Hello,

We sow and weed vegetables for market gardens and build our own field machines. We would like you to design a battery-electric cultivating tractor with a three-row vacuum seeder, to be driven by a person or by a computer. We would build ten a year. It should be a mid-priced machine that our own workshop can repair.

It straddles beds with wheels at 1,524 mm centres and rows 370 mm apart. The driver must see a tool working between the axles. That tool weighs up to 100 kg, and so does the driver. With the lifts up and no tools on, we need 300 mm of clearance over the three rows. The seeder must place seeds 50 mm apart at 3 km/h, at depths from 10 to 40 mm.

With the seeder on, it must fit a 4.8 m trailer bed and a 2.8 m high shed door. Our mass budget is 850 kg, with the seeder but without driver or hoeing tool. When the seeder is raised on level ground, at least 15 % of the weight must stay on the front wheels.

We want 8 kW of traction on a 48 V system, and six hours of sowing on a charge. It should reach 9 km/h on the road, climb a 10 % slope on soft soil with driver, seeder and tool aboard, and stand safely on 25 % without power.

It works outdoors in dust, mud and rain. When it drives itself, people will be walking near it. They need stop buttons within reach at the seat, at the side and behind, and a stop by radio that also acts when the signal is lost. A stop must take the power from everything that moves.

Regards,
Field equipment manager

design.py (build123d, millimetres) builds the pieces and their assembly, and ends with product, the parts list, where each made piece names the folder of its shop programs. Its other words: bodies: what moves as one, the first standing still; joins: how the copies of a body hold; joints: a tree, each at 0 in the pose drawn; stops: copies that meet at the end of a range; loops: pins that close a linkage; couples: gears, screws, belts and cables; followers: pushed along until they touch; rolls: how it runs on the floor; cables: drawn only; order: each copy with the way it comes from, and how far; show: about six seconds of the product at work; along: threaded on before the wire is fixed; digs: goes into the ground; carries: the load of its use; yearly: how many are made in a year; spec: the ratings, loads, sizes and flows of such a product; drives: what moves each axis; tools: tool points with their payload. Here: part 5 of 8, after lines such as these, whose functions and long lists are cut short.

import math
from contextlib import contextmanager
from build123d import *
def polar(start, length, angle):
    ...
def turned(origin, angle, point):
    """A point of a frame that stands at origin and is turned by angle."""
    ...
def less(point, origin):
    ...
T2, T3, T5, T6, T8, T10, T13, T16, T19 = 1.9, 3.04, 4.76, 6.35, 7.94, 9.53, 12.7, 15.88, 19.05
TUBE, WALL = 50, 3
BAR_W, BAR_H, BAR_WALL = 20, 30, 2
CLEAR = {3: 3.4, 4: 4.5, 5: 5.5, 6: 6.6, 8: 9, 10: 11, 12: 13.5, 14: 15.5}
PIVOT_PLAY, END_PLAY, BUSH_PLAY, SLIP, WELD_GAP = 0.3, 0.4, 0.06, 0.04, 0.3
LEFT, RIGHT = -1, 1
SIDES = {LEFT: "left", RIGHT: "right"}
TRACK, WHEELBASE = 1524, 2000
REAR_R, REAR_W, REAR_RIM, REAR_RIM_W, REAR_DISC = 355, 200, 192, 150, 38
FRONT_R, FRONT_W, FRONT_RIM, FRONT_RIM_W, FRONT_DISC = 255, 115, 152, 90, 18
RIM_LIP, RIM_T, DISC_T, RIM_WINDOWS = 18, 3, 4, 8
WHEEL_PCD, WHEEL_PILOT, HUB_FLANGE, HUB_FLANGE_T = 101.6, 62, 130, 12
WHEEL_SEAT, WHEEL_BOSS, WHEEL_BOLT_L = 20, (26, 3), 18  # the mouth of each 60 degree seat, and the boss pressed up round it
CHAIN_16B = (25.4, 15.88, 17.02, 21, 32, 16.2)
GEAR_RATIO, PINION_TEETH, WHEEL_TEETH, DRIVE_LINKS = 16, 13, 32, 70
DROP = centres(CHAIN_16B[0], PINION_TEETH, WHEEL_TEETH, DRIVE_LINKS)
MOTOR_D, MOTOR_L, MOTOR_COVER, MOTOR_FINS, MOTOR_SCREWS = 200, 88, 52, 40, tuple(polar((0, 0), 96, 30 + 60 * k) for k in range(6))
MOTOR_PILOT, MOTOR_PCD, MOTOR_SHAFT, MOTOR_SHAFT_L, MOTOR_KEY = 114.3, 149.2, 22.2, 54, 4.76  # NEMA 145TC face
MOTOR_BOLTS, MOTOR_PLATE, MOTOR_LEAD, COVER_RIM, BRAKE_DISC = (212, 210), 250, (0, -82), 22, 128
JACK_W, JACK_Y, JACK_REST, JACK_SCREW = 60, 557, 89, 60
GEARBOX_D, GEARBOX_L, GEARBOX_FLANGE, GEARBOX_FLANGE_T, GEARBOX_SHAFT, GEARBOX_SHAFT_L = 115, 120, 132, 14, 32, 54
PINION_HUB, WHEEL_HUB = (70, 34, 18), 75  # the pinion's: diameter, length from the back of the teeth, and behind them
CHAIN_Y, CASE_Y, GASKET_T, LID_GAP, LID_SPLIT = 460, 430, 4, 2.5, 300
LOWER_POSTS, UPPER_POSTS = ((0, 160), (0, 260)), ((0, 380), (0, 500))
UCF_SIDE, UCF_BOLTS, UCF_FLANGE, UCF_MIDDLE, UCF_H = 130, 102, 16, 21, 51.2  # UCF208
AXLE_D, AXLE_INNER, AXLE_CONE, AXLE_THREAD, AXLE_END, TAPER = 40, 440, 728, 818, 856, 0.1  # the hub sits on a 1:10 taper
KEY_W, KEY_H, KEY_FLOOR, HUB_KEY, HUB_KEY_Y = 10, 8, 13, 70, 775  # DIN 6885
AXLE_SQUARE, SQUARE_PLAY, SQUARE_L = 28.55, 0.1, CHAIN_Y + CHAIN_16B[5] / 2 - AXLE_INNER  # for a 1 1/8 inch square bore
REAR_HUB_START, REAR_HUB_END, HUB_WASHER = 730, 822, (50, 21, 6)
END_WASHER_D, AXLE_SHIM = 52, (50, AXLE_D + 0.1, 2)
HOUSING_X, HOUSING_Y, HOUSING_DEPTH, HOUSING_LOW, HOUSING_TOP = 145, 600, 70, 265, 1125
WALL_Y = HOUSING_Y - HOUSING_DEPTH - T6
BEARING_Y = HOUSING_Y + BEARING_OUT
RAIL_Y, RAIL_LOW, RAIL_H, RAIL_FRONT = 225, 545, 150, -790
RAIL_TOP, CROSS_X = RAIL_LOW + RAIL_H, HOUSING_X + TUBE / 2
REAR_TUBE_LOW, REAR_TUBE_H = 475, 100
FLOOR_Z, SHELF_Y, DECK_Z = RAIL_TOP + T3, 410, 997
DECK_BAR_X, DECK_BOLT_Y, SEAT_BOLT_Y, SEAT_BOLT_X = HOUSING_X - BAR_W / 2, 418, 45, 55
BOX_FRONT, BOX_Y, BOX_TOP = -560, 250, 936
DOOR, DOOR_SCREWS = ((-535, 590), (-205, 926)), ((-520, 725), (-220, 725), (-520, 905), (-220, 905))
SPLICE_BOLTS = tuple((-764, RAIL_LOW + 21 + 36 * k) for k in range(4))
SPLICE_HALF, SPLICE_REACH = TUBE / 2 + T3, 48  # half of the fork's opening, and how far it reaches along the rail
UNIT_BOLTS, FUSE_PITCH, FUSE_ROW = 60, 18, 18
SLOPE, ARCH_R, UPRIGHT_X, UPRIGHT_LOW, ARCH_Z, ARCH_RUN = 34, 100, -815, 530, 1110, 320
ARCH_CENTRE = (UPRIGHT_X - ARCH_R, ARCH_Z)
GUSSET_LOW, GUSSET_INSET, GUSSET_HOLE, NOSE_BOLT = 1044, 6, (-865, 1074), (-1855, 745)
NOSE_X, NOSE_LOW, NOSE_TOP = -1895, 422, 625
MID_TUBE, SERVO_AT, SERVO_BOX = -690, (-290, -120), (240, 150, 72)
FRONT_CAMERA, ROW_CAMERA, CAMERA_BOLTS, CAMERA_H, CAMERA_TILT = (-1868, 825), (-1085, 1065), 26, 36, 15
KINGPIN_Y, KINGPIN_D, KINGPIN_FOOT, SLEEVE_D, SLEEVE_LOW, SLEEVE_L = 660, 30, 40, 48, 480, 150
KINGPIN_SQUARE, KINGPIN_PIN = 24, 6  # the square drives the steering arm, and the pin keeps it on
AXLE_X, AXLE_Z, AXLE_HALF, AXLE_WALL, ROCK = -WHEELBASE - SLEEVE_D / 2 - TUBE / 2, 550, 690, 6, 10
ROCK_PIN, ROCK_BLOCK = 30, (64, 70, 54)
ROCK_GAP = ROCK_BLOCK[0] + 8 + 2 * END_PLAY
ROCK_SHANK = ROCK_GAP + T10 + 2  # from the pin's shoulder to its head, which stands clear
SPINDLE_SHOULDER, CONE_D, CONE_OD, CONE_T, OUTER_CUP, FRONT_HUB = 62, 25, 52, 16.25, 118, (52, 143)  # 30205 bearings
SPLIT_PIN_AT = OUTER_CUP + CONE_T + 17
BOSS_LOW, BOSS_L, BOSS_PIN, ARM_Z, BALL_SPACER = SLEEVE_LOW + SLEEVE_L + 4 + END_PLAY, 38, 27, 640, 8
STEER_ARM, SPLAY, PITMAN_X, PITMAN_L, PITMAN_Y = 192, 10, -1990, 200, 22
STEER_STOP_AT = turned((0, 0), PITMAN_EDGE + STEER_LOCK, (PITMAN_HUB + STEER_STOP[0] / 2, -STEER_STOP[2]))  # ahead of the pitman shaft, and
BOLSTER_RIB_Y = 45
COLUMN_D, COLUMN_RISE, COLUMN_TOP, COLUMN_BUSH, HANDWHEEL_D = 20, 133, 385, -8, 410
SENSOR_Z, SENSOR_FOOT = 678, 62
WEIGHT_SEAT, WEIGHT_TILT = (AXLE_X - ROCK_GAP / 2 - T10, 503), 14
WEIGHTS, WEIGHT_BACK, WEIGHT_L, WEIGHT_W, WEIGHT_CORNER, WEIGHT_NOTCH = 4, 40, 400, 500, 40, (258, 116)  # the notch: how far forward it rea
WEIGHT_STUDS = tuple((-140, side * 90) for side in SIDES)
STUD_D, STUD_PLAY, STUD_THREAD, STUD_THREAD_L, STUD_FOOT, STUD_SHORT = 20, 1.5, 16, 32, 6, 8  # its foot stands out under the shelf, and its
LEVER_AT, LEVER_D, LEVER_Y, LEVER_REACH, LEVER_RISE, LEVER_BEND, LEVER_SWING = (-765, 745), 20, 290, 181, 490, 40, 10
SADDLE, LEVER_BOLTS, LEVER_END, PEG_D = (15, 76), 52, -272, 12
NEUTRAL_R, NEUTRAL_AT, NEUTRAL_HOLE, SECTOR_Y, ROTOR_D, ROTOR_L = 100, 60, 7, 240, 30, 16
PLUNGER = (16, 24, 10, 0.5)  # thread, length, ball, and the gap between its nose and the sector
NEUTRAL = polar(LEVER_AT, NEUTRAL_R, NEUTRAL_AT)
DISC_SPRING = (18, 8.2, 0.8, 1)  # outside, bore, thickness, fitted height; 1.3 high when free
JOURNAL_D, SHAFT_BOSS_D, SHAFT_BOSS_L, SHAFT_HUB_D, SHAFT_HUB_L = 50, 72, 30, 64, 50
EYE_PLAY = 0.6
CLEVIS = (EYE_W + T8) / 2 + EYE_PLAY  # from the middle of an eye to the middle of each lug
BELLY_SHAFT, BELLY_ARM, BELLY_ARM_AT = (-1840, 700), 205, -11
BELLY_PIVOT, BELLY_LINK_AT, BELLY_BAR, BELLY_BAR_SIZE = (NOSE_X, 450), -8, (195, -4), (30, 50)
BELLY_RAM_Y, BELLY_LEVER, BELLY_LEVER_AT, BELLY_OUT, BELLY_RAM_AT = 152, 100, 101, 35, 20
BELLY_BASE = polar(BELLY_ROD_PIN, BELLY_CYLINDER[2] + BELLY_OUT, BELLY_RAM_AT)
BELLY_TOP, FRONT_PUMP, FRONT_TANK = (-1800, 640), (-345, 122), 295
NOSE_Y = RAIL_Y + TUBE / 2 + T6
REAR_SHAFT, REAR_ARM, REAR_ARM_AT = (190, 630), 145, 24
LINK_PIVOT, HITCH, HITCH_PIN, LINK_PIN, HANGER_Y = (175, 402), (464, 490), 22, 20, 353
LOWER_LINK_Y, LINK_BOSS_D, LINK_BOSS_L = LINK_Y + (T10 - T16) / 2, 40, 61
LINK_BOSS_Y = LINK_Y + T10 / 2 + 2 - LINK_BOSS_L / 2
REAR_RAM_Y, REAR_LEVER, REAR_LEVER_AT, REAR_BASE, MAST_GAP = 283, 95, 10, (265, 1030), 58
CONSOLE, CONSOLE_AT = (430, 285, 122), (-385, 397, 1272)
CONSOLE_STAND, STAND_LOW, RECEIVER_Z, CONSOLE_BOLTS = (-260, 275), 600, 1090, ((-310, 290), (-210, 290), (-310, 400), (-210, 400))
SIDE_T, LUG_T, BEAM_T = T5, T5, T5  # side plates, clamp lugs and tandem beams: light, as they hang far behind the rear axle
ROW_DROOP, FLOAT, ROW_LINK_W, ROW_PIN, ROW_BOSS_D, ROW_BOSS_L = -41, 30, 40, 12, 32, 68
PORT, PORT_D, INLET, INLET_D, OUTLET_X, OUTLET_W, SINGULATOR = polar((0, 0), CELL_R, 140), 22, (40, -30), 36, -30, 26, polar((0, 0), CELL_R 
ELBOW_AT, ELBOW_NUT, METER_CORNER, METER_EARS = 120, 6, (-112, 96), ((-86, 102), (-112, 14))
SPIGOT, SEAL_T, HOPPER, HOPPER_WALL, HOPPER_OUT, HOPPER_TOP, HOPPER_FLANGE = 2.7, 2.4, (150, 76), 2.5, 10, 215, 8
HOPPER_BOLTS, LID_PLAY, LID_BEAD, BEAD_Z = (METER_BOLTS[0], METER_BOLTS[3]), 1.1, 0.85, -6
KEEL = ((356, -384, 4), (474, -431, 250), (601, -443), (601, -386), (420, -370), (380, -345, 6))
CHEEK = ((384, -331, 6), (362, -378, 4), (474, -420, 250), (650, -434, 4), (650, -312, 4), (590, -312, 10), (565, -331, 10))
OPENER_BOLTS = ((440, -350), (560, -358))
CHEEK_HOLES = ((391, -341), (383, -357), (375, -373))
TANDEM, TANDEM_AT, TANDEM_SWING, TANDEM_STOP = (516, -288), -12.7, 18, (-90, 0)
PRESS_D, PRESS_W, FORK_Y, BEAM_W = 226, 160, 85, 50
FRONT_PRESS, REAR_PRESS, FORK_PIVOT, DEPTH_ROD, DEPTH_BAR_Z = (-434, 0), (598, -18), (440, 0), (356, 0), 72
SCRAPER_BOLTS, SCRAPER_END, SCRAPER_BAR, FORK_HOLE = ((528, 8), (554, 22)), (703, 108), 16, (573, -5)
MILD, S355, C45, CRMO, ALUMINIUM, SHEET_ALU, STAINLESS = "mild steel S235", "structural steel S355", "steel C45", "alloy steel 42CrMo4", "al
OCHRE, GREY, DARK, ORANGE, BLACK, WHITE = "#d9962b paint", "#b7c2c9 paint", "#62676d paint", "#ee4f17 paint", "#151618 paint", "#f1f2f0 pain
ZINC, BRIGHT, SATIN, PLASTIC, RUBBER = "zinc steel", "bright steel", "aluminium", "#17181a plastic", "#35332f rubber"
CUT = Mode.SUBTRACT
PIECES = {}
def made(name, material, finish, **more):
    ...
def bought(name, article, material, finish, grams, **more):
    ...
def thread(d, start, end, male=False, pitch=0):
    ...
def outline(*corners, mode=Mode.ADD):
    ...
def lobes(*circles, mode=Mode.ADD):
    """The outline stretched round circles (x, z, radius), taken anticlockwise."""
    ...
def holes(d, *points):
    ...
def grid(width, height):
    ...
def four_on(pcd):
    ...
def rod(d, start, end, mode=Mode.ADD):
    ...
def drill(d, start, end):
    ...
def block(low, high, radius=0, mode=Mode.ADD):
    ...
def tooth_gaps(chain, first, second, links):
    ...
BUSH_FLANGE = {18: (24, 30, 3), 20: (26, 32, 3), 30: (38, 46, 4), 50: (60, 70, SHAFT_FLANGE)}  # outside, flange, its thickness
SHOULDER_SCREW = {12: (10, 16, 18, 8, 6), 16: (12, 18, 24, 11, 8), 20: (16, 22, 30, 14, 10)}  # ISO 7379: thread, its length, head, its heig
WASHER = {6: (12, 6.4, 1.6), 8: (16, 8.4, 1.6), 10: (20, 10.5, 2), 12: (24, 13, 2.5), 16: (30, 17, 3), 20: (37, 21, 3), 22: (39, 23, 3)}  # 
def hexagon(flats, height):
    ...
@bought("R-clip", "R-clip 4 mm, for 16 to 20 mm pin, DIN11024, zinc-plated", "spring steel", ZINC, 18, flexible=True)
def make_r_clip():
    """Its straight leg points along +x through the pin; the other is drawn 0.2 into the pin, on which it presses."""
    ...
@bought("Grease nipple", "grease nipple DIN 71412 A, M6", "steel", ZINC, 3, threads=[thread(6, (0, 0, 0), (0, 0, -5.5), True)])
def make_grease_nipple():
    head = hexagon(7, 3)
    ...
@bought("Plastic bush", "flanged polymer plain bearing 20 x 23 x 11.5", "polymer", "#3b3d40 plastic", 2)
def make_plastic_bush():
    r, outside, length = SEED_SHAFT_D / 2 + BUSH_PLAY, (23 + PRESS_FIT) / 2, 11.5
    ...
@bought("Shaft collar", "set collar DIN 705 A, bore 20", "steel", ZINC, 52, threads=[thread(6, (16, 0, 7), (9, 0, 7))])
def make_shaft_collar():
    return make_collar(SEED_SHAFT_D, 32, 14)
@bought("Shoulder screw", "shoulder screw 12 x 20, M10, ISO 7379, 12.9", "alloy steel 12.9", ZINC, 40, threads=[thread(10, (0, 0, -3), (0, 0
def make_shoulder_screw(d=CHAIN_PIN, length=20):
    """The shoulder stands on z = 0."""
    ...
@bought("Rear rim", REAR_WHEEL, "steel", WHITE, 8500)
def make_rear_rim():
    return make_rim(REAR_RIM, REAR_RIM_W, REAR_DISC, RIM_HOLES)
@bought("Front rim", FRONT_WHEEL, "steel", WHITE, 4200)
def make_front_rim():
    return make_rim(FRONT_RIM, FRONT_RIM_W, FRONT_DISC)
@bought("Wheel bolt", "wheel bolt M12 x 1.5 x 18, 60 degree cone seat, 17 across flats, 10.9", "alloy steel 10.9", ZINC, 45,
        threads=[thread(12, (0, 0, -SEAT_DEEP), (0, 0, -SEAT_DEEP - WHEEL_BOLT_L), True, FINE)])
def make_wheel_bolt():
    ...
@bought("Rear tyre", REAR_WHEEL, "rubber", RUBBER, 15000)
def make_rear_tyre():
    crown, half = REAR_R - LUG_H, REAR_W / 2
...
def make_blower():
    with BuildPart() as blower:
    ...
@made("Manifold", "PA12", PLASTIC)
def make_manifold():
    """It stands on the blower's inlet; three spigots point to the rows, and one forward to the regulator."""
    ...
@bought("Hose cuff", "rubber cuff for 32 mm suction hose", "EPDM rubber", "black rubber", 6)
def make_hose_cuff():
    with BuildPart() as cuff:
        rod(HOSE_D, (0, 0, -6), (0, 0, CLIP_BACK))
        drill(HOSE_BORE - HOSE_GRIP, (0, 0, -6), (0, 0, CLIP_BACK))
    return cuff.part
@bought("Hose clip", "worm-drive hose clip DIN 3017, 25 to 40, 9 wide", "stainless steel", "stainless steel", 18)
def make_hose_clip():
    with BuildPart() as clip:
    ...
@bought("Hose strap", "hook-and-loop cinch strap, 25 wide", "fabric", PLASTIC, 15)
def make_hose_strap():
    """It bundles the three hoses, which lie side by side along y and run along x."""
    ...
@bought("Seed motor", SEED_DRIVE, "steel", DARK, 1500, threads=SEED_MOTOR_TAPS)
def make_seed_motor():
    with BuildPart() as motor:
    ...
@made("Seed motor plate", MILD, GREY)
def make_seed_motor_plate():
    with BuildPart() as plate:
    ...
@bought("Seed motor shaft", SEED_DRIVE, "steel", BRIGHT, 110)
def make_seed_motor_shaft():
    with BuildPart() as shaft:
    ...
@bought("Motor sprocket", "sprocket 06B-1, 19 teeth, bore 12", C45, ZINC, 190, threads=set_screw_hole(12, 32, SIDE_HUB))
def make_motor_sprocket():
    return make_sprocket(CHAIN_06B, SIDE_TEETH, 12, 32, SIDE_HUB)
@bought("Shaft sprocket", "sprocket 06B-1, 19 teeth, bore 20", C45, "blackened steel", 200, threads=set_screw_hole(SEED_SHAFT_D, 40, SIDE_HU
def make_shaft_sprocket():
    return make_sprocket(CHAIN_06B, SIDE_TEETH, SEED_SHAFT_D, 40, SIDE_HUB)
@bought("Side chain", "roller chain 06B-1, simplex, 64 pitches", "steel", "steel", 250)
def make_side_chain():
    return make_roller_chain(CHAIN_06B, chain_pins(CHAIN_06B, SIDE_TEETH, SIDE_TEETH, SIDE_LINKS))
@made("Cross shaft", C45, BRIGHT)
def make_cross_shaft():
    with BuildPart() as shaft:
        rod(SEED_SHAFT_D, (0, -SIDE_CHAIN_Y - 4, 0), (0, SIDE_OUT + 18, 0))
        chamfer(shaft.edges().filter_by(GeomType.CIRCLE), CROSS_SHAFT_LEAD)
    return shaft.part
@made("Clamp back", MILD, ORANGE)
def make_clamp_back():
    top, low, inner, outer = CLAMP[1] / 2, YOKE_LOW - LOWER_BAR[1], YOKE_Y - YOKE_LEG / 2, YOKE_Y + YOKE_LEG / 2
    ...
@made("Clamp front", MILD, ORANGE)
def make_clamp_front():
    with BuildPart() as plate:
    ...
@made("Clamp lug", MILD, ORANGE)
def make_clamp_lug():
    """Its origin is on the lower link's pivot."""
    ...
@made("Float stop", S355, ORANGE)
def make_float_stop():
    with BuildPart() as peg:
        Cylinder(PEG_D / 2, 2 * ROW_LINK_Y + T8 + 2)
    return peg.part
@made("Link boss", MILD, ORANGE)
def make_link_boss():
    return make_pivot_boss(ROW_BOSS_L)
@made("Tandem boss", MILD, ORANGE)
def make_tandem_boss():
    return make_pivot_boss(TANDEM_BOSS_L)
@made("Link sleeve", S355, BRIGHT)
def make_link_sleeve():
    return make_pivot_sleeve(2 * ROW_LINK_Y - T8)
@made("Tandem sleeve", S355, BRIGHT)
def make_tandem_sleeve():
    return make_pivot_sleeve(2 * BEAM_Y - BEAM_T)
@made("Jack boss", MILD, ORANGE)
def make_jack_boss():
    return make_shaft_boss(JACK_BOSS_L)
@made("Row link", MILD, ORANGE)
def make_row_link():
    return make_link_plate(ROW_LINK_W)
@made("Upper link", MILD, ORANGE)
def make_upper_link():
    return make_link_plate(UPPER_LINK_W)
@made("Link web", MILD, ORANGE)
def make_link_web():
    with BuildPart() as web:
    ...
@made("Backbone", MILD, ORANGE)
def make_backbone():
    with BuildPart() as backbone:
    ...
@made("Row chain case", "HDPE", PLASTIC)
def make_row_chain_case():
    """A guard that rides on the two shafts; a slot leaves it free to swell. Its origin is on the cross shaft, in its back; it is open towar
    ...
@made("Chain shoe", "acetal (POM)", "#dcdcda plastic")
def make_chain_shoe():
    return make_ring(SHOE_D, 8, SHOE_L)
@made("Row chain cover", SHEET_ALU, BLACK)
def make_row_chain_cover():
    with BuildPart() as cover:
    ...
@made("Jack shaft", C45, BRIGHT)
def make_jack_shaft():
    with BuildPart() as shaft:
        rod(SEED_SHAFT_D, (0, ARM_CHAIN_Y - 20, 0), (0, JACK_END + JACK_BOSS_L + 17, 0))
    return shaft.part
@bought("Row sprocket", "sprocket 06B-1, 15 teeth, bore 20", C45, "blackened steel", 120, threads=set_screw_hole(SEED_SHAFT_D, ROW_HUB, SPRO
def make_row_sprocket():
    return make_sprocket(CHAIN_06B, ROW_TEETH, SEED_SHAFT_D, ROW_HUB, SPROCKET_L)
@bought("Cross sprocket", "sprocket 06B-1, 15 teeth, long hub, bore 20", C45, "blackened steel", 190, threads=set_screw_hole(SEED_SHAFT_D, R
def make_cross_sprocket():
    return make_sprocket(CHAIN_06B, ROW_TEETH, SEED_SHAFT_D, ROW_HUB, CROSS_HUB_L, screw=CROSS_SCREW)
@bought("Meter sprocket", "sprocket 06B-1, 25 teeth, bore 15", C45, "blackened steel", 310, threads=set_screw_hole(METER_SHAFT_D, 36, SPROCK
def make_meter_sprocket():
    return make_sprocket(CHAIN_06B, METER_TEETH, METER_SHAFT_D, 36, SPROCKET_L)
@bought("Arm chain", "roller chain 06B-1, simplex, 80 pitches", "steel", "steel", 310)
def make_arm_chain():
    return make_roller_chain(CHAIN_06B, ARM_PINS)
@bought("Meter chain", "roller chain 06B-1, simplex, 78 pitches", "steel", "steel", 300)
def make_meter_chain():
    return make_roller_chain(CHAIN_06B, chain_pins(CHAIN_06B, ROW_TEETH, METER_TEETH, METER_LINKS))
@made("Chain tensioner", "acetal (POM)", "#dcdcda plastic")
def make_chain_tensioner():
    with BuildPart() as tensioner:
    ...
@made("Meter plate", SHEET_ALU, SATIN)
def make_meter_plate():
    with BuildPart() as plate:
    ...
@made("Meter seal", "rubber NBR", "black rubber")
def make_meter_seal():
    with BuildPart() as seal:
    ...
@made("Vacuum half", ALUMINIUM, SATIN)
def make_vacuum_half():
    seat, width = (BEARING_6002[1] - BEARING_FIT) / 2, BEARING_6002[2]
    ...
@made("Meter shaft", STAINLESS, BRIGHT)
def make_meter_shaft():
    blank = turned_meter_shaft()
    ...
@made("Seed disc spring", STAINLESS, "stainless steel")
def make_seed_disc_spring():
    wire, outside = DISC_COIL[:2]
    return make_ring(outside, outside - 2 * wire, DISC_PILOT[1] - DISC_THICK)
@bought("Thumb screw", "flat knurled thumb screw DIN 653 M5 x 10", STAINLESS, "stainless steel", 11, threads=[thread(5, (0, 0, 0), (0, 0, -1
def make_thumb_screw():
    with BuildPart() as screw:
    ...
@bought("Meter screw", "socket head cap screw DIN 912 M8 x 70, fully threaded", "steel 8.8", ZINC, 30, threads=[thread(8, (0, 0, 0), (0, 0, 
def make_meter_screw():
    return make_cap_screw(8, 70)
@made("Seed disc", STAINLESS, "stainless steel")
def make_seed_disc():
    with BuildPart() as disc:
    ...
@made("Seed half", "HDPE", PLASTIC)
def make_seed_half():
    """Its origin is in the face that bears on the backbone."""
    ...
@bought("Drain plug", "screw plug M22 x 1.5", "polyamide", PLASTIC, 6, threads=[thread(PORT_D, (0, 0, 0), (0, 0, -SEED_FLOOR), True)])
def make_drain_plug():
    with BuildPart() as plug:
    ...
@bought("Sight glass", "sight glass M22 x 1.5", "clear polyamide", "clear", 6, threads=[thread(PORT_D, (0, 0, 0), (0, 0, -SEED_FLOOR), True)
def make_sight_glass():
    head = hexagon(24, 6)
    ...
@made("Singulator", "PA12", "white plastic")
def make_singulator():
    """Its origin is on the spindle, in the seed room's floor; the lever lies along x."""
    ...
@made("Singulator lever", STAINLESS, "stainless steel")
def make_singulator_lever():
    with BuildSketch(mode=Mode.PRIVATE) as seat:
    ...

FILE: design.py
def make_tapping_screw(d, length):
    head, high, point = 0.95 * d, 0.83 * d, 0.8 * d
    with BuildPart() as screw:
        with BuildSketch(Plane.XZ):
            outline((0, -length), (0.5, -length), (d / 2, point - length), (d / 2, 0), (head, 0), (head, 0.58 * high), (0.67 * head, high), (0, high))
        revolve(axis=Axis.Z)
        with Locations(*[Location((0, 0, high), (0, 0, turn)) for turn in (0, 90)]):
            Box(d, 0.2 * d, 0.8 * d, mode=CUT)
    return screw.part


@bought("Hose elbow", "hose elbow M22 x 1.5 for hose of 28 mm bore", "aluminium", "#8b8d90 plastic", 70, threads=[thread(PORT_D, (0, 0, 0), (0, 0, -18), True)])
def make_hose_elbow():
    with BuildPart() as elbow:
        rod(PORT_D, (0, 0, 0), (0, 0, -18))
        block((-19, -19, 0), (19, 19, 38), 8)
        rod(HOSE_BORE, (0, 0, ELBOW_TIP[2]), ELBOW_TIP)
        drill(16, (0, 0, -18), (0, 0, 26))
        drill(20, (0, 0, ELBOW_TIP[2]), ELBOW_TIP)
    return elbow.part


# It lifts the elbow's spigot clear of the hub, and locks and seals it where it points
@bought("Elbow nut", "sealing lock nut M22 x 1.5 with O-ring", "steel", ZINC, 14, threads=[thread(PORT_D, (0, 0, 0), (0, 0, ELBOW_NUT))])
def make_elbow_nut():
    body = hexagon(27, ELBOW_NUT)
    with BuildPart() as nut:
        add(body)
        drill(PORT_D, (0, 0, 0), (0, 0, ELBOW_NUT))
    return nut.part


# The hopper lies behind the chain case
@made("Hopper", "PA12", PLASTIC)
def make_hopper():
    """Its origin is on the seed half's inlet, and its throat opens toward -y."""
    (length, width), w, throat = HOPPER, HOPPER_WALL, INLET_D + 8
    levels = ((-throat / 2, throat, 22, 1), (30, throat, 40, 1), (70, 74, 46, HOPPER_OUT), (190, length, width, HOPPER_OUT), (HOPPER_TOP, length, width, HOPPER_OUT))
    bolts = [less(bolt, INLET) for bolt in HOPPER_BOLTS]
    with BuildPart() as hopper:
        with BuildSketch(Plane.XZ):  # the flange lies under the knurled nuts of two of the meter's bolts
            outline((-16, -79, 8), (8, -79, 12), (72, 60, 12), (66, 79, 12), (10, 79, 12), (-30, 30, 12), (-26, -14, 20))
            holes(CLEAR[8], *bolts)
        extrude(amount=HOPPER_FLANGE, dir=(0, 1, 0))
        for inset, mode in ((0, Mode.ADD), (w, CUT)):
            for k, (z, along, deep, out) in enumerate(levels):
                with BuildSketch(Plane((0, out + deep / 2, z + (inset if k == 0 else 0)))):
                    RectangleRounded(along - 2 * inset, deep - 2 * inset, 6 - inset)
            loft(ruled=True, mode=mode)
        for y in (HOPPER_OUT, HOPPER_OUT + width):  # the lid snaps over these beads
            rod(2 * LID_BEAD, (-25, y, HOPPER_TOP + BEAD_Z), (25, y, HOPPER_TOP + BEAD_Z))
        drill(INLET_D - 4, (0, -1, 0), (0, w + 2, 0))
    return hopper.part


@made("Hopper lid", "PA12", PLASTIC)
def make_hopper_lid():
    length, width = (size + 2 * LID_PLAY for size in HOPPER)
    with BuildPart() as lid:
        with BuildSketch(Plane.XY.offset(-16)):
            RectangleRounded(length + 2 * HOPPER_WALL, width + 2 * HOPPER_WALL, 6 + LID_PLAY + HOPPER_WALL)
        extrude(amount=16 + HOPPER_WALL)
        with BuildSketch():
            RectangleRounded(length, width, 6 + LID_PLAY)
        extrude(amount=-16, mode=CUT)
        for side in SIDES:
            rod(2 * LID_BEAD, (-20, side * width / 2, BEAD_Z - 1.3), (20, side * width / 2, BEAD_Z - 1.3))
    return lid.part


# ---------------------------------------------------------------- opener and tandem; the beam's pieces have their origin on its pivot


@made("Opener keel", "wear steel 450 HB", "#59698a steel")
def make_opener_keel():
    with BuildPart() as keel:
        with BuildSketch(Plane.XZ):
            outline(*KEEL)
        extrude(amount=T6 / 2, both=True)
    return keel.part


@made("Opener cheek", MILD, "#9a8672 steel")
def make_opener_cheek():
    with BuildPart() as cheek:
        with BuildSketch(Plane.XZ):
            outline(*CHEEK)
            holes(CLEAR[10], *OPENER_BOLTS)
            holes(5, *CHEEK_HOLES)
        extrude(amount=T3 / 2, both=True)
    return cheek.part


@made("Tandem beam", MILD, ORANGE)
def make_tandem_beam():
    with BuildPart() as beam:
        with BuildSketch(Plane.XZ):
            front, rear, z = FRONT_PRESS[0] - 22, FORK_PIVOT[0] + 30, BEAM_W / 2
            outline((front, -z, 4), (rear, -z, 4), (rear, z, 4), (front, z, 4))
            holes(ROW_PIN + PIVOT_PLAY, FRONT_PRESS, TANDEM_STOP, (0, 0), DEPTH_ROD, FORK_PIVOT)
        extrude(amount=BEAM_T / 2, both=True)
    return beam.part


@made("Wheel fork", MILD, ORANGE)
def make_wheel_fork():
    x, z = REAR_PRESS
    with BuildPart() as fork:
        with BuildSketch(Plane.XZ):
            outline((392, -28, 10), (x + 34, z - 28, 26), (x + 26, z + 30, 26), (540, 40, 30), (440, DEPTH_BAR_Z), (388, DEPTH_BAR_Z))
            holes(ROW_PIN + PIVOT_PLAY, FORK_PIVOT, REAR_PRESS)
            holes(6, *SCRAPER_BOLTS, FORK_HOLE)
        extrude(amount=T6 / 2, both=True)
    return fork.part


@made("Fork bridge", MILD, ORANGE)
def make_fork_bridge():
    """Its origin is on the depth screw."""
    with BuildPart() as bridge:
        with BuildSketch():
            y = FORK_Y + T6 / 2
            outline((-22, -24, 12), (34, -y), (80, -y), (80, y), (34, y), (-22, 24, 12))
            holes(CLEAR[12], (0, 0))
        extrude(amount=T6)
    return bridge.part


DEPTH_SCREW = 130


# Its two nuts swing the fork, from 12 degrees up to 21 down, and so set the depth of sowing between 45 and 7 mm
@bought("Depth screw", "eye bolt DIN 444 LB M12 x 130", "steel", ZINC, 125, threads=[thread(12, (0, 0, 25), (0, 0, DEPTH_SCREW), True)])
def make_depth_screw():
    with BuildPart() as screw:
        rod(25, (0, -7, 0), (0, 7, 0))
        rod(12, (0, 0, 8), (0, 0, DEPTH_SCREW))
        drill(ROW_PIN, (0, -7, 0), (0, 7, 0))
    return screw.part


@made("Wheel spacer", MILD, ZINC)
def make_wheel_spacer():
    with BuildPart() as spacer:
        with BuildSketch():
            Circle(14)
            holes(ROW_PIN + PIVOT_PLAY, (0, 0))
        extrude(amount=T6)
    return spacer.part


@made("Scraper arm", MILD, ORANGE)
def make_scraper_arm():
    with BuildPart() as arm:
        with BuildSketch(Plane.XZ):
            lobes((*SCRAPER_BOLTS[0], 14), (*SCRAPER_END, 14))
            holes(CLEAR[6], *SCRAPER_BOLTS)
            holes(CLEAR[8], SCRAPER_END)
        extrude(amount=T5 / 2, both=True)
    return arm.part


@made("Scraper bar", MILD, ZINC)
def make_scraper_bar():
    half = FORK_Y + T6
    with BuildPart() as bar:
        with BuildSketch(Plane.XZ):
            end = [(0, half - 26), (3.4, half - 24), (3.4, half - 18), (4, half - 18), (4, half), (SCRAPER_BAR / 2, half)]
            outline(*end, *((r, -z) for r, z in end[::-1]))
        revolve(axis=Axis.Z)
    return bar.part


@made("Scraper blade", MILD, ZINC)
def make_scraper_blade():
    """It hangs behind its bar, which is its origin, with its edge just off the wheel."""
    with BuildPart() as blade:
        with BuildSketch(Plane.YZ.offset(SCRAPER_BAR / 2)):
            outline((-PRESS_W / 2, -110, 3), (PRESS_W / 2, -110, 3), (PRESS_W / 2, 46, 8), (-PRESS_W / 2, 46, 8))
        extrude(amount=T3)
    return blade.part


PRESS_WHEEL = "press wheel 226 x 160, stainless band, two sealed ball bearings, bore 12"


@bought("Press wheel band", PRESS_WHEEL, "stainless steel", "polished stainless steel", 1350)
def make_press_wheel_band():
    with BuildPart() as band:
        with BuildSketch():
            Circle(PRESS_D / 2)
            Circle(PRESS_D / 2 - 1.5, mode=CUT)
        extrude(amount=PRESS_W / 2, both=True)
    return band.part


@bought("Press wheel body", PRESS_WHEEL, "plastic", PLASTIC, 1100)
def make_press_wheel_body():
    r, half = PRESS_D / 2 - 1.5, PRESS_W / 2
    face = [(10.1, half), (26, half), (32, half - 8), (r - 16, half - 8), (r - 10, half - 1), (r, half - 1)]
    with BuildPart() as body:
        with BuildSketch(Plane.XZ):
            outline(*face, *((x, -z) for x, z in face[::-1]))
            with Locations((r / 2 + 7, 0)):
                Rectangle(r - 22, PRESS_W - 24, mode=CUT)
        revolve(axis=Axis.Z)
    return body.part


@bought("Press wheel sleeve", PRESS_WHEEL, "steel", ZINC, 300)
def make_press_wheel_sleeve():
    half = PRESS_W / 2 + 0.3
    end = [(ROW_PIN / 2 + 0.1, FORK_Y), (14, FORK_Y), (14, half), (10, half)]
    with BuildPart() as sleeve:
        with BuildSketch(Plane.XZ):
            outline(*end, *((x, -z) for x, z in end[::-1]))
        revolve(axis=Axis.Z)
    return sleeve.part

# ---------------------------------------------------------------- placing, in the order of assembly

X, Y, Z = Vector(1, 0, 0), Vector(0, 1, 0), Vector(0, 0, 1)
PLACES, BODIES, JOINS, ORDER = {}, {"chassis": []}, [], []
JOINTS, LOOPS, COUPLES, STOPS, FOLLOWERS, DRIVES, WHEELS = [], [], [], [], [], [], []
steps, frames, owners = [ORDER], [Location()], ["chassis"]


def at(point, y=0):
    return Vector(point[0], y, point[1])


def side_view(point, y=0, angle=0):
    """The place of a plate that is drawn in the side view."""
    return Pos(at(point, y)) * Rot(0, -angle, 0)


def facing(point, way, x_dir=None):
    return Location(Plane(point, x_dir=x_dir, z_dir=way))


def across(point, y, side, angle=0):
    """The place of a piece whose z lies across the tractor and points to side."""
    return facing(at(point, y), Y * side, toward(angle))


def toward(angle):
    return at(polar((0, 0), 1, angle))


def spot(point):
    return [round(value, 3) for value in (frames[-1] * Pos(point)).position]


def course(way):
    return [round(value, 5) + 0.0 for value in (frames[-1] * Pos(way)).position - frames[-1].position]


def step(copies, way):
    """way is the move from a piece's place to the outside, or a list of such moves."""
    if way is None or (len(steps) > 1 and not steps[-1]):
        steps[-1].append({"put": copies})
    elif isinstance(way, str):
        steps[-1].append({"put": copies, "in_place": way})
    elif isinstance(way, list):
        steps[-1].append({"put": copies, "path": [course(move) for move in way]})
    else:
        steps[-1].append({"put": copies, "from": course(way.normalized()), "travel": round(way.length)})

def put(name, place, way=None, body=None, **joins):
    PLACES.setdefault(name, []).append(frames[-1] * place)
    copy = f"{name}-{len(PLACES[name])}"
    BODIES.setdefault(body or owners[-1], []).append(copy)
    for kind, others in joins.items():
        JOINS.extend([copy, other, kind] for other in ([others] if isinstance(others, str) else others))
    step([copy], way)
    return copy


@contextmanager
def on(body=None, frame=Location()):
    owners.append(body or owners[-1])
    frames.append(frames[-1] * frame)
    yield
    owners.pop()
    frames.pop()


@contextmanager
def together(way=None):
    """Copies that go in at one step."""
    steps.append([])
    yield
    step([copy for one in steps.pop() for copy in one["put"]], way)


@contextmanager
def group(name, way, body=None):
    """Copies that are built up aside, and go in as one."""
    steps.append([])
    with on(body):
        yield
    ORDER.append({"group": name, "steps": steps.pop()})
    step([f"@{name}"], way)

def standard(name, article, **more):
    PIECES.setdefault(name, {"bought": article, **more})
    return name


def nuts(d, seats, way, kind="Lock nut", far=30, aside=()):
    name = standard(f"{kind} M{d}", {"Lock nut": "ISO7040", "Nut": "ISO4032", "Thin nut": "ISO4035", "Knurled nut": "DIN466"}[kind] + f" M{d}", finish=ZINC)
    with together([way * far, *aside] if aside else way * far):
        return [put(name, facing(seat, way)) for seat in seats]


def weld_nuts(d, seats, way, sheet):
    name = standard(f"Weld nut M{d}", f"round-base weld nut M{d}, base {3 * d}", material=MILD, finish=BRIGHT, grams=d - 2, threads=[thread(d, (0, 0, 0), (0, 0, d + 1))])
    with together(way * 30):
        for seat in seats:
            put(name, facing(seat, way), weld=sheet)


def bolts(d, length, heads, way, grip=None, kind="Bolt", far=0, nut_far=0):
    """Screws whose heads bear at heads and look toward way; with a grip they get lock nuts."""
    name = f"{kind} M{d}x{length}"
    if kind == "Pivot bolt":
        threaded = 2 * d + (6 if length <= 125 else 12 if length <= 200 else 25)
        standard(name, f"hexagon bolt DIN 931 M{d} x {length}, 8.8", material="steel 8.8", finish=ZINC, grams=round(0.0062 * d * d * (length + 1.6 * d)),
                 threads=[thread(d, (0, 0, threaded - length), (0, 0, -length), True)])
    else:
        standard(name, {"Bolt": "ISO4017", "Cap screw": "ISO4762", "Set screw": "ISO4026"}[kind] + f" M{d}x{length}", finish=ZINC)
    with together(way * (far or length + 10)):
        copies = [put(name, facing(head, way)) for head in heads]
    if grip:
        nuts(d, [Vector(head) - way * grip for head in heads], -way, far=nut_far or length - grip + 10)
    return copies


def pivot(d, point, half, y=0, side=LEFT, length=0):
    """A bolt across the tractor, through all that lies within half of y; where bushes run on it, its length puts the plain shank under them."""
    return bolts(d, length or 10 * math.ceil((2 * half + 1.2 * d + 2) / 10), [at(point, y + side * half)], Y * side, 2 * half, "Pivot bolt")[0]


def clevis_pin(d, point, half, y=0, side=LEFT):
    """A shoulder screw across the tractor: eye and both lugs lie on its ground shoulder, which also keeps the nut from closing the lugs."""
    m, end = SHOULDER_SCREW[d][:2]
    stack = 2 * half + WASHER[d][2]
    length = round(stack)
    name = standard(f"Shoulder screw {d}x{length}", f"shoulder screw {d} x {length}, M{m}, ISO 7379, 12.9", material="alloy steel 12.9", finish=ZINC,
                    grams=round(0.0062 * d * d * (length + 2.1 * d)), threads=[thread(m, (0, 0, -3), (0, 0, -end), True)])
    with on(frame=across(point, y - side * half, side)):
        washer(d, (0, 0, 2 * half), Z)
        put(name, Pos(0, 0, stack - length), Z * (length + end + 5))
        washer(m, (0, 0, 0), -Z)
        nuts(m, [(0, 0, -WASHER[m][2])], -Z)


def set_screw(place, seat, height, length=6):
    """It lies along the x of place, with its tip on radius seat."""
    with on(frame=place):
        bolts(6, length, [(seat + length, 0, height)], X, kind="Set screw")


def spring_pin(d, length, centre, way, hub):
    name = standard(f"Spring pin {d}x{length}", f"slotted spring pin ISO 8752 {d} x {length}, heavy duty", material="spring steel", finish="blackened steel", grams=round(0.0039 * d * d * length))
    put(name, facing(centre, way), way * (length + 10), press=hub)


def bronze_bush(bore, length, seat, way, boss):
    outside = BUSH_FLANGE[bore][0]
    name = standard(f"Bronze bush {bore}x{length}", f"flanged sintered bronze bush {bore} x {outside} x {length}", material="sintered bronze", finish="bronze", grams=round(0.0062 * (outside**2 - bore**2) * length))
    return put(name, facing(seat, way), way * length, press=boss)


def plastic_bush(seat, way, boss):
    put("Plastic bush", facing(seat, way), way * 12, press=boss)


def grommet(name, seat, way, wall, x_dir=None):
    put(name, facing(seat, way, x_dir), way * 20, snap=wall)


def washer(d, seat, way):
    put(standard(f"Washer M{d}", f"ISO7089 M{d}", finish=ZINC), facing(seat, way), way * 40)


def end_washer(seat, way):
    put("End washer", facing(seat, way), way * 30)
    bolts(10, 25, [seat + way * T5], way)


def mount(name, place, way, wall, apart=UNIT_BOLTS, d=6, far=0):
    """A unit with two tapped holes in its base, and its screws through a wall."""
    copy = put(name, place, way)
    length = max(size for size in (10, 12, 16, 20, 25) if size <= wall + 1.7 * d)
    with on(frame=place):
        bolts(d, length, [(x, y, -wall) for x, y in bolt_pair((0, 0), apart)], -Z, far=far)
    return copy


def joint(name, kind, parent, point, axis, **more):
    JOINTS.append({"name": name, "type": kind, "on": parent, "moves": name, "at": spot(point), "axis": course(axis), **more})
    return name


def hinge(name, parent, point, y=0, **more):
    """A hinge across the tractor; it turns anticlockwise in the side view."""
    return joint(name, "hinge", parent, at(point, y), -Y, **more)


def loop(first, second, point, axis=-Y, **more):
    LOOPS.append({"between": [first, second], "at": spot(point), "axis": course(axis), **more})


# ---------------------------------------------------------------- the rear chassis, one weldment


def build_chassis():
    middle = RAIL_LOW + RAIL_H / 2
    front = put("Front cross tube", Pos(-CROSS_X, 0, middle))
    housings, walls = [], []
    for side, hand in SIDES.items():
        inward = Y * -side * 120
        housings.append(put(f"{hand.title()} drive housing", Pos(0, side * HOUSING_Y, REAR_R) * Rot(0, 0, 90 + 90 * side), -inward, weld=front))
        with together(inward):
            for x, z in grid(UCF_BOLTS, UCF_BOLTS):
                put("Bearing spacer", across((x, REAR_R + z), side * (WALL_Y + T6), side), weld=housings[-1])
        walls.append(put("Housing wall", side_view((0, REAR_R), side * (WALL_Y + T6 / 2)), inward, weld=[housings[-1], front]))
        put("Jack rest", Pos(0, side * JACK_Y, REAR_R + DROP + JACK_REST) * Rot(0, 0, 90 - 90 * side), Z * 120, weld=walls[-1])
        for turn in (0, 180):
            put("Chain case band", Pos(0, side * (WALL_Y + CASE_Y) / 2, REAR_R) * Rot(0, 0, turn), inward, weld=walls[-1])
        with together(inward):
            for x, z in (*LOWER_POSTS, *UPPER_POSTS):
                put("Lid post", across((x, REAR_R + z), side * WALL_Y, -side), weld=walls[-1])
    rear = put("Rear cross tube", Pos(CROSS_X, 0, REAR_TUBE_LOW + REAR_TUBE_H / 2), X * 100, weld=housings)
    shelf = put("Shelf bar", Pos(DECK_BAR_X, 0, RAIL_TOP - BAR_H / 2), X * 100, weld=walls)
    rails = [put("Frame rail", Pos(RAIL_FRONT, side * RAIL_Y, middle), X * -100, weld=front) for side in SIDES]
    for side, rail in zip(SIDES, rails):
        with together(Y * side * 60):
            for bolt in SPLICE_BOLTS:
                put("Rail sleeve", across(bolt, side * (RAIL_Y - TUBE / 2), side), weld=rail)
    floor = put("Floor", Pos(0, 0, RAIL_TOP), Z * 500, weld=[front, shelf, *rails])
    put("Pack guide", Pos(BOX_FRONT + 12, 0, FLOOR_Z + BAR_H / 2), Z * 100, weld=floor)
    bay = put("Bay wall", Pos(-HOUSING_X, 0, FLOOR_Z), Z * 500, weld=[floor, *walls])
    hood = put("Battery hood", Pos(BOX_FRONT, 0, FLOOR_Z), Z * 300, weld=[floor, bay])
    weld_nuts(6, [at(screw, T3 - BOX_Y) for screw in DOOR_SCREWS], Y, hood)
    put("Battery box front", Pos(BOX_FRONT, 0, FLOOR_Z), X * -100, weld=[floor, hood])
    bars = [put("Deck bar", Pos(side * DECK_BAR_X, 0, DECK_Z - BAR_H / 2), Z * 200, weld=walls + [bay] * (side < 0)) for side in SIDES]
    put("Seat bearer", Pos(0, 0, DECK_Z), Z * 60, weld=bars)
    stand = put("Console stand", Pos(*CONSOLE_STAND, STAND_LOW), Z * 700, weld=rails[1])
    put("Console foot", Pos(*CONSOLE_STAND, CONSOLE_AT[2] - T6), Z * 50, weld=stand)
    for side in SIDES:
        hanger = put("Hanger", side_view(REAR_SHAFT, side * (HANGER_Y - T10 / 2)), X * 150, weld=[rear, shelf])
        boss = put("Rockshaft boss", across(REAR_SHAFT, side * (HANGER_Y - SHAFT_BOSS_L), side), Y * side * 50, weld=hanger)
        bronze_bush(JOURNAL_D, 30, at(REAR_SHAFT, side * HANGER_Y), Y * side, boss)
        put("Top link lug", side_view(REAR_SHAFT, side * CLEVIS), X * 150, weld=[rear, shelf])
        for cheek in SIDES:
            put("Lower link lug", side_view(LINK_PIVOT, side * LINK_BOSS_Y + cheek * LINK_CLEVIS), Z * -120, weld=rear)
    for side, name in zip(SIDES, ("Cylinder mast", "Pump mast")):
        mast = put(name, side_view(REAR_SHAFT, REAR_RAM_Y + side * (MAST_GAP + T10) / 2), X * 250, weld=[rear, shelf, bars[1]])
        put("Eye spacer", across(REAR_BASE, REAR_RAM_Y + side * MAST_GAP / 2, -side), X * 120, weld=mast)


LINK_CLEVIS = (LINK_BOSS_L + T10) / 2 + BUSH_FLANGE[LINK_PIN][2] + EYE_PLAY


# ---------------------------------------------------------------- traction


def build_traction(side):
    hand, out = SIDES[side], Y * side
    wheel, pinion, rotor = f"{hand} rear wheel", f"{hand} pinion", f"{hand} rotor"
    axle, motor = (0, REAR_R), (0, REAR_R + DROP)
    face = PLATE_Y + GEARBOX_FLANGE_T
    pinion_gap, wheel_gap = (gap - 90 for gap in tooth_gaps(CHAIN_16B, PINION_TEETH, WHEEL_TEETH, DRIVE_LINKS))

    put("Bearing block", across(axle, side * HOUSING_Y, side), out * 130)
    for y, way in ((BEARING_Y, side), (WALL_Y, -side)):
        with group(f"{hand} bearing at {y:.0f}", Y * way * 130):
            with together():
                put("Axle bearing housing", across(axle, side * y, way))
                put("Axle bearing inner ring", across(axle, side * y, way), body=wheel)
            with on(wheel):
                set_screw(across(axle, side * y, way), AXLE_D / 2, UCF_H - 8)
    bolts(14, 190, [at((x, REAR_R + z), side * (WALL_Y - UCF_FLANGE)) for x, z in grid(UCF_BOLTS, UCF_BOLTS)], -out, BEARING_Y - WALL_Y + 2 * UCF_FLANGE, "Pivot bolt", far=290)

    # The plate slides in the housing's slots to tension the chain; here it is bolted where the chain is taut
    lug, head = motor[1] + MOTOR_PLATE / 2, motor[1] + JACK_REST + T13 + JACK_SCREW
    with group(f"{hand} motor plate", Z * 320):
        plate = put("Motor plate", side_view(motor, side * (PLATE_Y - T10 / 2)))
        put("Jack lug", Pos(0, side * JACK_Y, lug) * Rot(0, 0, 90 - 90 * side), Z * 30, weld=plate)
    with group(f"{hand} jack screw", Z * 80):
        bolts(10, JACK_SCREW, [(0, side * JACK_Y, head)], Z)
        nuts(10, [(0, side * JACK_Y, lug + T13 + 5)], -Z, "Thin nut", 50)
    seats = [at(turned(motor, 0, corner), side * HOUSING_Y) for corner in grid(*MOTOR_BOLTS)]
    for seat in seats:
        washer(10, seat, out)
    bolts(10, 20, [seat + out * WASHER[10][2] for seat in seats], out)
    gearbox = across(motor, side * face, -side)
    with together(out * 190):
        put("Gearbox housing", gearbox)
        sun = put("Gearbox sun shaft", gearbox, body=rotor)
        output = put("Gearbox output", across(motor, side * face, -side, pinion_gap), body=pinion)
    with together(out * 80), on(frame=across(motor, side * face, side)):
        case, *_ = [put(f"Traction motor {part}", Location()) for part in ("case", "stator", "brake", "encoder", "cover")]
        shaft = put("Traction motor rotor", Location(), body=rotor)
        for x, y in MOTOR_SCREWS:
            put("Traction motor screw", Pos(x, y, MOTOR_L + COVER_RIM))
    with together(out * -210):
        for corner in four_on(MOTOR_PCD):
            put("Motor face screw", across(turned(motor, 0, corner), side * (PLATE_Y - T10), -side))
    with group(f"{hand} pinion", out * -80, pinion):
        place = across(motor, side * CHAIN_Y, side, pinion_gap)
        small = put("Drive pinion", place)
        set_screw(place, GEARBOX_SHAFT / 2 + 3, PINION_HUB[1] / 2, 16)

    with on(wheel):
        put("Stub axle", across(axle, side * AXLE_INNER, side, wheel_gap), out * 320)
        put("Axle spacer", across(axle, side * (BEARING_Y + UCF_H), side), out * 220)
        radial = toward(wheel_gap)
        key = standard(f"Key {HUB_KEY}", f"parallel key DIN 6885 A 10 x 8 x {HUB_KEY}", material=C45, finish=BRIGHT, grams=round(0.6 * HUB_KEY))
        put(key, facing(at(axle, side * HUB_KEY_Y) + radial * KEY_FLOOR, radial, Y), radial * 30)
        for k in (2, 1):
            put("Axle shim", across(axle, side * (AXLE_INNER + SQUARE_L + k * AXLE_SHIM[2]), -side), out * -60)
        with group(f"{hand} chain wheel", out * -110):
            place = across(axle, side * CHAIN_Y, -side, wheel_gap)
            large = put("Chain wheel", place)
            set_screw(place, AXLE_SQUARE / 2, SQUARE_L / 2, 20)
        end_washer(at(axle, side * AXLE_INNER), -out)
        put("Rear hub", across(axle, side * REAR_HUB_START, side, wheel_gap), out * 140)
        put("Hub washer", across(axle, side * REAR_HUB_END, side), out * 50)
        nuts(20, [at(axle, side * (REAR_HUB_END + HUB_WASHER[2]))], out, far=40)
    chain = put("Drive chain", across(motor, side * CHAIN_Y, LEFT, -90), "wound")
    for name, posts, drop in (("Chain case", UPPER_POSTS, 560), ("Lower case", LOWER_POSTS, 115)):
        with group(f"{hand} {name.lower()} lid", [out * -8, Z * -drop, X * -500]):
            lid = put(f"{name} lid", side_view(axle, side * (CASE_Y - LID_GAP - T5 / 2)))
            put(f"{name} gasket", side_view(axle, side * (CASE_Y - LID_GAP + GASKET_T / 2)), out * 20, glue=lid)
        bolts(8, 20, [at((x, REAR_R + z), side * (CASE_Y - LID_GAP - T5)) for x, z in posts], -out, far=120)

    hinge(wheel, "chassis", axle, side * TRACK / 2)
    hinge(pinion, "chassis", motor, side * CHAIN_Y)
    hinge(rotor, "chassis", motor, side * face)
    COUPLES.append({"follows": pinion, "drive": wheel, "between": [small, large], "belt": chain})
    COUPLES.append({"follows": rotor, "drive": pinion, "ratio": GEAR_RATIO, "between": [sun, output], "unit": True})
    DRIVES.append({"joint": wheel, "by": [case, shaft], "rated": 460, "peak": 1100, "speed": 455, "brake": True})


def fit_wheel(end, side, centre, disc, turn):
    body = f"{SIDES[side]} {end.lower()} wheel"
    with on(body):
        with together(Y * side * 250):
            put(f"{end} rim", across(centre, side * TRACK / 2, side, turn))
            WHEELS.append([body, put(f"{end} tyre", across(centre, side * TRACK / 2, LEFT))])
        with together(Y * side * 40):
            for bolt in four_on(WHEEL_PCD):
                put("Wheel bolt", across(turned(centre, turn, bolt), side * (TRACK / 2 + disc + DISC_T + WHEEL_BOSS[1]), side))


# ---------------------------------------------------------------- spine, front axle and steering

UP_SLOPE, OFF_SLOPE = toward(SLOPE), toward(SLOPE + 90)
STAY = MID_TUBE


def build_spine():
    with group("spine", X * -150):
        arches, slopes, posts = [], [], []
        for side in SIDES:
            y, out = side * RAIL_Y, Y * side * 60
            arches.append(put("Arch", side_view((UPRIGHT_X, UPRIGHT_LOW), y), out))
            slopes.append(put("Slope tube", side_view(on_slope(-ARCH_RUN), y, SLOPE), out, weld=arches[-1]))
            posts.append(put("Nose post", side_view((NOSE_X, NOSE_LOW), y), out, weld=slopes[-1]))
            put("Nose sleeve", across(BELLY_PIVOT, y - side * TUBE / 2, side), out, weld=posts[-1])
            put("Arch gusset", side_view(ARCH_CENTRE, side * (RAIL_Y + TUBE / 2 + T3 / 2)), out, weld=arches[-1])
            for face in SIDES:
                packer = put("Splice packer", side_view((RAIL_FRONT, RAIL_LOW), y + face * (TUBE + T3) / 2), Y * face * 60, weld=arches[-1])
                put("Splice plate", side_view((RAIL_FRONT, RAIL_LOW), y + face * (SPLICE_HALF + T6 / 2)), Y * face * 60, weld=packer)
            plate = put("Nose plate", side_view(BELLY_SHAFT, side * (NOSE_Y - T6 / 2)), out, weld=[slopes[-1], posts[-1]])
            boss = put("Rockshaft boss", across(BELLY_SHAFT, side * (NOSE_Y - SHAFT_BOSS_L), side), out, weld=plate)
            bronze_bush(JOURNAL_D, 30, at(BELLY_SHAFT, side * NOSE_Y), Y * side, boss)
            if side == LEFT:
                middle = put("Spine cross tube", side_view(on_slope(MID_TUBE), 0, SLOPE), OFF_SLOPE * 80, weld=slopes[0])
                nose = put("Spine cross tube", side_view((NOSE_X, NOSE_TOP - TUBE / 2)), X * -80, weld=posts[0])
        JOINS.extend([[middle, slopes[1], "weld"], [nose, posts[1], "weld"]])
        bolster = put("Bolster", Pos(AXLE_X, 0, NOSE_TOP), X * -250, weld=[nose, *posts])
        ribs, cheeks = [put("Cheek rib", Pos(AXLE_X, side * BOLSTER_RIB_Y, NOSE_TOP), Z * -150, weld=bolster) for side in SIDES], []
        for side in SIDES:
            cheeks.append(put("Pivot cheek" if side < 0 else "Shoulder cheek", Pos(AXLE_X + side * (ROCK_GAP + T10) / 2, 0, AXLE_Z), Z * -150, weld=[bolster, *ribs]))
            put("Steering stop", Pos(PITMAN_X - STEER_STOP_AT[0], side * STEER_STOP_AT[1], NOSE_TOP + T6), Z * 40, weld=bolster)
            put("Belly top lug", side_view(BELLY_TOP, side * CLEVIS), X * 100, weld=nose)
            put("Barrel lug", side_view(BELLY_BASE, BELLY_RAM_Y + side * CLEVIS, SLOPE), OFF_SLOPE * 100, weld=middle)
        for side in SIDES:
            put("Bolster rib", Pos(AXLE_X + ROCK_GAP / 2 + T10, side * BOLSTER_RIB_Y, NOSE_TOP), Z * -150, weld=[bolster, nose, cheeks[1]])
        arms = [put("Weight arm", side_view(WEIGHT_SEAT, side * BOLSTER_RIB_Y), X * -100, weld=cheeks[0]) for side in SIDES]
        with on(frame=side_view(WEIGHT_SEAT, 0, WEIGHT_TILT)):
            carrier = put("Weight shelf", Location(), Z * -60, weld=arms)
            for x, y in WEIGHT_STUDS:
                put("Weight stud", Pos(x, y, 0), Z * -120, weld=carrier)
        put("Steering gear stool", Pos(PITMAN_X, 0, NOSE_TOP + T6), Z * 80, weld=bolster)
        shelf = put("Servo shelf", side_view(on_slope(SERVO_AT[0], -TUBE / 2), 0, SLOPE), OFF_SLOPE * -150, weld=arches)
        put("Camera plate", side_view(ROW_CAMERA, (CAMERA_H + T5) / 2), Z * 60, weld=shelf)
        put("Pump bracket", side_view(on_slope(*FRONT_PUMP), -RAIL_Y - TUBE / 2 + T10 / 2, SLOPE), OFF_SLOPE * 100, weld=[arches[0], slopes[0]])
        for name, along, under in (("Column bracket", COLUMN_BUSH, arches), ("Column stay", STAY, middle)):
            bracket = put(name, side_view(on_slope(along, COLUMN_RISE), 0, SLOPE), OFF_SLOPE * 150, weld=under)
            plastic_bush(at(on_slope(along + T6 / 2, COLUMN_RISE)), UP_SLOPE, bracket)
        for side, arch in zip(SIDES, arches):
            put("Lever pad", Pos(UPRIGHT_X + TUBE / 2, side * RAIL_Y, LEVER_AT[1]), X * 50, weld=arch)
        put("Lever sensor plate", side_view(LEVER_AT, -RAIL_Y - TUBE / 2 - T3 / 2), Y * -50, weld=arches[0])
        put("Plunger lug", side_view(NEUTRAL, SECTOR_Y - 1 - T13 / 2), X * 50, weld=arches[1])
        gate = put("Lever gate", Pos(UPRIGHT_X, RAIL_Y + TUBE / 2, LEVER_AT[1]), Y * 60, weld=arches[1])
    for side in SIDES:
        with together(Z * -160):
            for face in SIDES:
                put("Splice shim", side_view((RAIL_FRONT, RAIL_LOW), side * RAIL_Y + face * (TUBE + T3) / 2))
        bolts(10, 90, [at(bolt, side * (RAIL_Y + SPLICE_HALF + T6)) for bolt in SPLICE_BOLTS], Y * side, 2 * (SPLICE_HALF + T6))
        bolts(10, 20, [at(NOSE_BOLT, side * NOSE_Y)], Y * side, T6)

    rotor = across(LEVER_AT, -RAIL_Y - TUBE / 2 - T3, LEFT, 90)
    with together(Y * -60):
        put("Lever sensor", rotor * Rot(0, 0, -90))
        put("Lever sensor rotor", rotor, body="speed lever")
    bolts(5, 10, [(LEVER_AT[0], -RAIL_Y - TUBE / 2, LEVER_AT[1] + one["from"][1]) for one in LEVER_TAPS], Y)
    with together(X * 60):
        for side in SIDES:
            put("Lever saddle", Pos(at(LEVER_AT, side * RAIL_Y)) * Rot(0, 0, 180))
    for side, hand in SIDES.items():
        with group(f"{hand} lever collar", X * 80, "speed lever"):
            place = across(LEVER_AT, side * (RAIL_Y - T19 / 2 - END_PLAY / 2), -side)
            put("Shaft collar", place)
            set_screw(place, LEVER_D / 2, 7)
    with group("speed lever", Y * 560, "speed lever"):
        lever = put("Speed lever", side_view(LEVER_AT))
        put("Lever grip", Pos(LEVER_AT[0] - LEVER_REACH, LEVER_Y, LEVER_AT[1] + LEVER_RISE), Z * 60, press=lever)
        sector = put("Neutral sector", side_view(LEVER_AT, SECTOR_Y + T6 / 2, NEUTRAL_AT), Y * -540, weld=lever)
    with on("speed lever"):
        set_screw(rotor, LEVER_D / 2, 5 - ROTOR_L)
    with together(X * 60):
        saddles = [put("Lever saddle", side_view(LEVER_AT, side * RAIL_Y)) for side in SIDES]
    seats = [Vector(2 * LEVER_AT[0] - UPRIGHT_X - TUBE / 2 - T10, side * RAIL_Y, z) for side in SIDES for z, _ in bolt_pair((LEVER_AT[1], 0), LEVER_BOLTS)]
    with together(X * 80):
        for seat in seats:
            put("Disc spring", facing(seat, X))
    bolts(8, 40, [seat + X * DISC_SPRING[3] for seat in seats], X, far=120)
    nose = across(NEUTRAL, SECTOR_Y - PLUNGER[3], RIGHT)
    with together(Y * -40):
        put("Plunger body", nose)
        ball = put("Plunger ball", nose * Pos(0, 0, BALL_OUT), body="neutral ball")
    nuts(PLUNGER[0], [at(NEUTRAL, SECTOR_Y - 1 - T13)], -Y, "Thin nut")
    joint("neutral ball", "slide", "chassis", at(NEUTRAL, SECTOR_Y), -Y, range=[0, 2])
    FOLLOWERS.append({"joint": "neutral ball", "between": [ball, sector], "toward": -1})
    hinge("speed lever", "chassis", LEVER_AT, range=[-LEVER_SWING, LEVER_SWING], holds_by=[saddles[1], lever])
    STOPS.extend({"joint": "speed lever", "at": way * LEVER_SWING, "between": [lever, gate]} for way in (-1, 1))

    mount("Steering controller", facing(at(on_slope(SERVO_AT[0], -TUBE / 2 - T3), SERVO_AT[1]), -OFF_SLOPE, UP_SLOPE), OFF_SLOPE * -100, T3)
    mount("Camera", facing(at(ROW_CAMERA, CAMERA_H / 2), -Y, -X), Z * -100, T5, CAMERA_BOLTS, 5)
    return bolster


def build_front_axle(bolster):
    tubes, sleeves = {}, {}
    with group("front axle", Z * -200, "front axle"):
        middle = put("Pivot block", facing((AXLE_X, 0, AXLE_Z), X, Y))
        for side in SIDES:
            y = side * KINGPIN_Y
            bronze_bush(ROCK_PIN, 30, (AXLE_X + side * ROCK_BLOCK[0] / 2, 0, AXLE_Z), X * side, middle)
            tubes[side] = put("Axle tube", Pos(AXLE_X, side * (AXLE_HALF + ROCK_BLOCK[1] / 2) / 2, AXLE_Z), Y * side * 50, weld=middle)
            sleeves[side] = put("Kingpin sleeve", Pos(-WHEELBASE, y, SLEEVE_LOW), X * 60, weld=tubes[side])
            for level in SIDES:
                gusset = put("Sleeve gusset", Pos(-WHEELBASE, y, AXLE_Z + level * (TUBE + T5) / 2) * Rot(90 - 90 * side, 0, 0), Z * level * 80, weld=[tubes[side], sleeves[side]])
            bronze_bush(KINGPIN_D, 30, (-WHEELBASE, y, SLEEVE_LOW), -Z, sleeves[side])
            bronze_bush(KINGPIN_D, 30, (-WHEELBASE, y, SLEEVE_LOW + SLEEVE_L), Z, sleeves[side])
        put("Sensor bracket", Pos(-WHEELBASE, KINGPIN_Y, AXLE_Z + TUBE / 2 + T5), Z * 100, weld=gusset)
        for seat, way in (((AXLE_X, 0, AXLE_Z - ROCK_BLOCK[2] / 2), -Z), *(((SLEEVE_D / 2 - WHEELBASE, side * KINGPIN_Y, AXLE_Z), X) for side in SIDES)):
            put("Grease nipple", facing(seat, way), way * 20)
    shoulder = AXLE_X + ROCK_GAP / 2
    put("Pivot pin", facing((shoulder - ROCK_SHANK, 0, AXLE_Z), -X), X * -150)
    washer(20, (shoulder + T10, 0, AXLE_Z), X)
    nuts(20, [(shoulder + T10 + WASHER[20][2], 0, AXLE_Z)], X, far=40)
    joint("front axle", "hinge", "chassis", (AXLE_X, 0, AXLE_Z), X, range=[-ROCK, ROCK], holds_by="load")
    STOPS.extend({"joint": "front axle", "at": side * ROCK, "between": [tubes[side], bolster]} for side in SIDES)

    for side, hand in SIDES.items():
        kingpin, wheel, y, out = f"{hand} kingpin", f"{hand} front wheel", side * KINGPIN_Y, Y * side
        spindle = across((-WHEELBASE, FRONT_R), y, side)
        with on(kingpin):
            with group(f"{hand} steering arm", X * -100):
                boss = put("Arm boss", Pos(-WHEELBASE, y, BOSS_LOW))
                put("Steering arm", Pos(-WHEELBASE, y, ARM_Z) * Rot(0, 0, 180 - side * SPLAY), Z * -30, weld=boss)
            with group(f"{hand} kingpin", Z * -250):
                pin = put("Kingpin", Pos(-WHEELBASE, y, FRONT_R))
                put("Spindle", spindle, out * 60, weld=pin)
                if side == RIGHT:
                    put("Sensor magnet", Pos(-WHEELBASE, y, BOSS_LOW + BOSS_L), Z * 20, glue=pin)
            spring_pin(KINGPIN_PIN, 45, (-WHEELBASE, y, BOSS_LOW + BOSS_PIN), X, [boss, pin])
        with on(wheel, spindle):
            with group(f"{hand} front hub", Z * 150):
                hub = put("Front hub", Location())
                for z, way in ((SPINDLE_SHOULDER + CONE_T, -Z), (OUTER_CUP, Z)):
                    with together(way * 50):
                        put("Hub bearing cup", facing((0, 0, z), way), press=hub)
                        put("Hub bearing cone", facing((0, 0, z), way), body=kingpin)
                put("Hub seal", Pos(0, 0, FRONT_HUB[0]), Z * -20, press=hub)
            with on(kingpin):
                washer(20, (0, 0, OUTER_CUP + CONE_T), Z)
                put("Castle nut", Pos(0, 0, OUTER_CUP + CONE_T + WASHER[20][2]), Z * 40)
                put("Split pin", facing((10, 0, SPLIT_PIN_AT), X, Z), X * 40)
            put("Hub cap", Pos(0, 0, FRONT_HUB[1]), Z * 40, press=hub)
        joint(kingpin, "hinge", "front axle", (-WHEELBASE, y, SLEEVE_LOW), Z)
        hinge(wheel, kingpin, (-WHEELBASE, FRONT_R), side * TRACK / 2)
    put("Angle sensor", Pos(-WHEELBASE, KINGPIN_Y, SENSOR_Z + T5), Z * 30, body="front axle")


def fit_weights():
    with on(frame=side_view(WEIGHT_SEAT, 0, WEIGHT_TILT)):
        for k in range(WEIGHTS):
            put("Front weight", Pos(0, 0, k * T16), [Z * (STUD_SHOULDER + STUD_THREAD_L + 3 - k * T16), X * -300])
        seats = [Vector(x, y, WEIGHTS * T16) for x, y in WEIGHT_STUDS]
        for seat in seats:
            washer(STUD_THREAD, seat, Z)
        nuts(STUD_THREAD, [seat + Z * WASHER[STUD_THREAD][2] for seat in seats], Z)
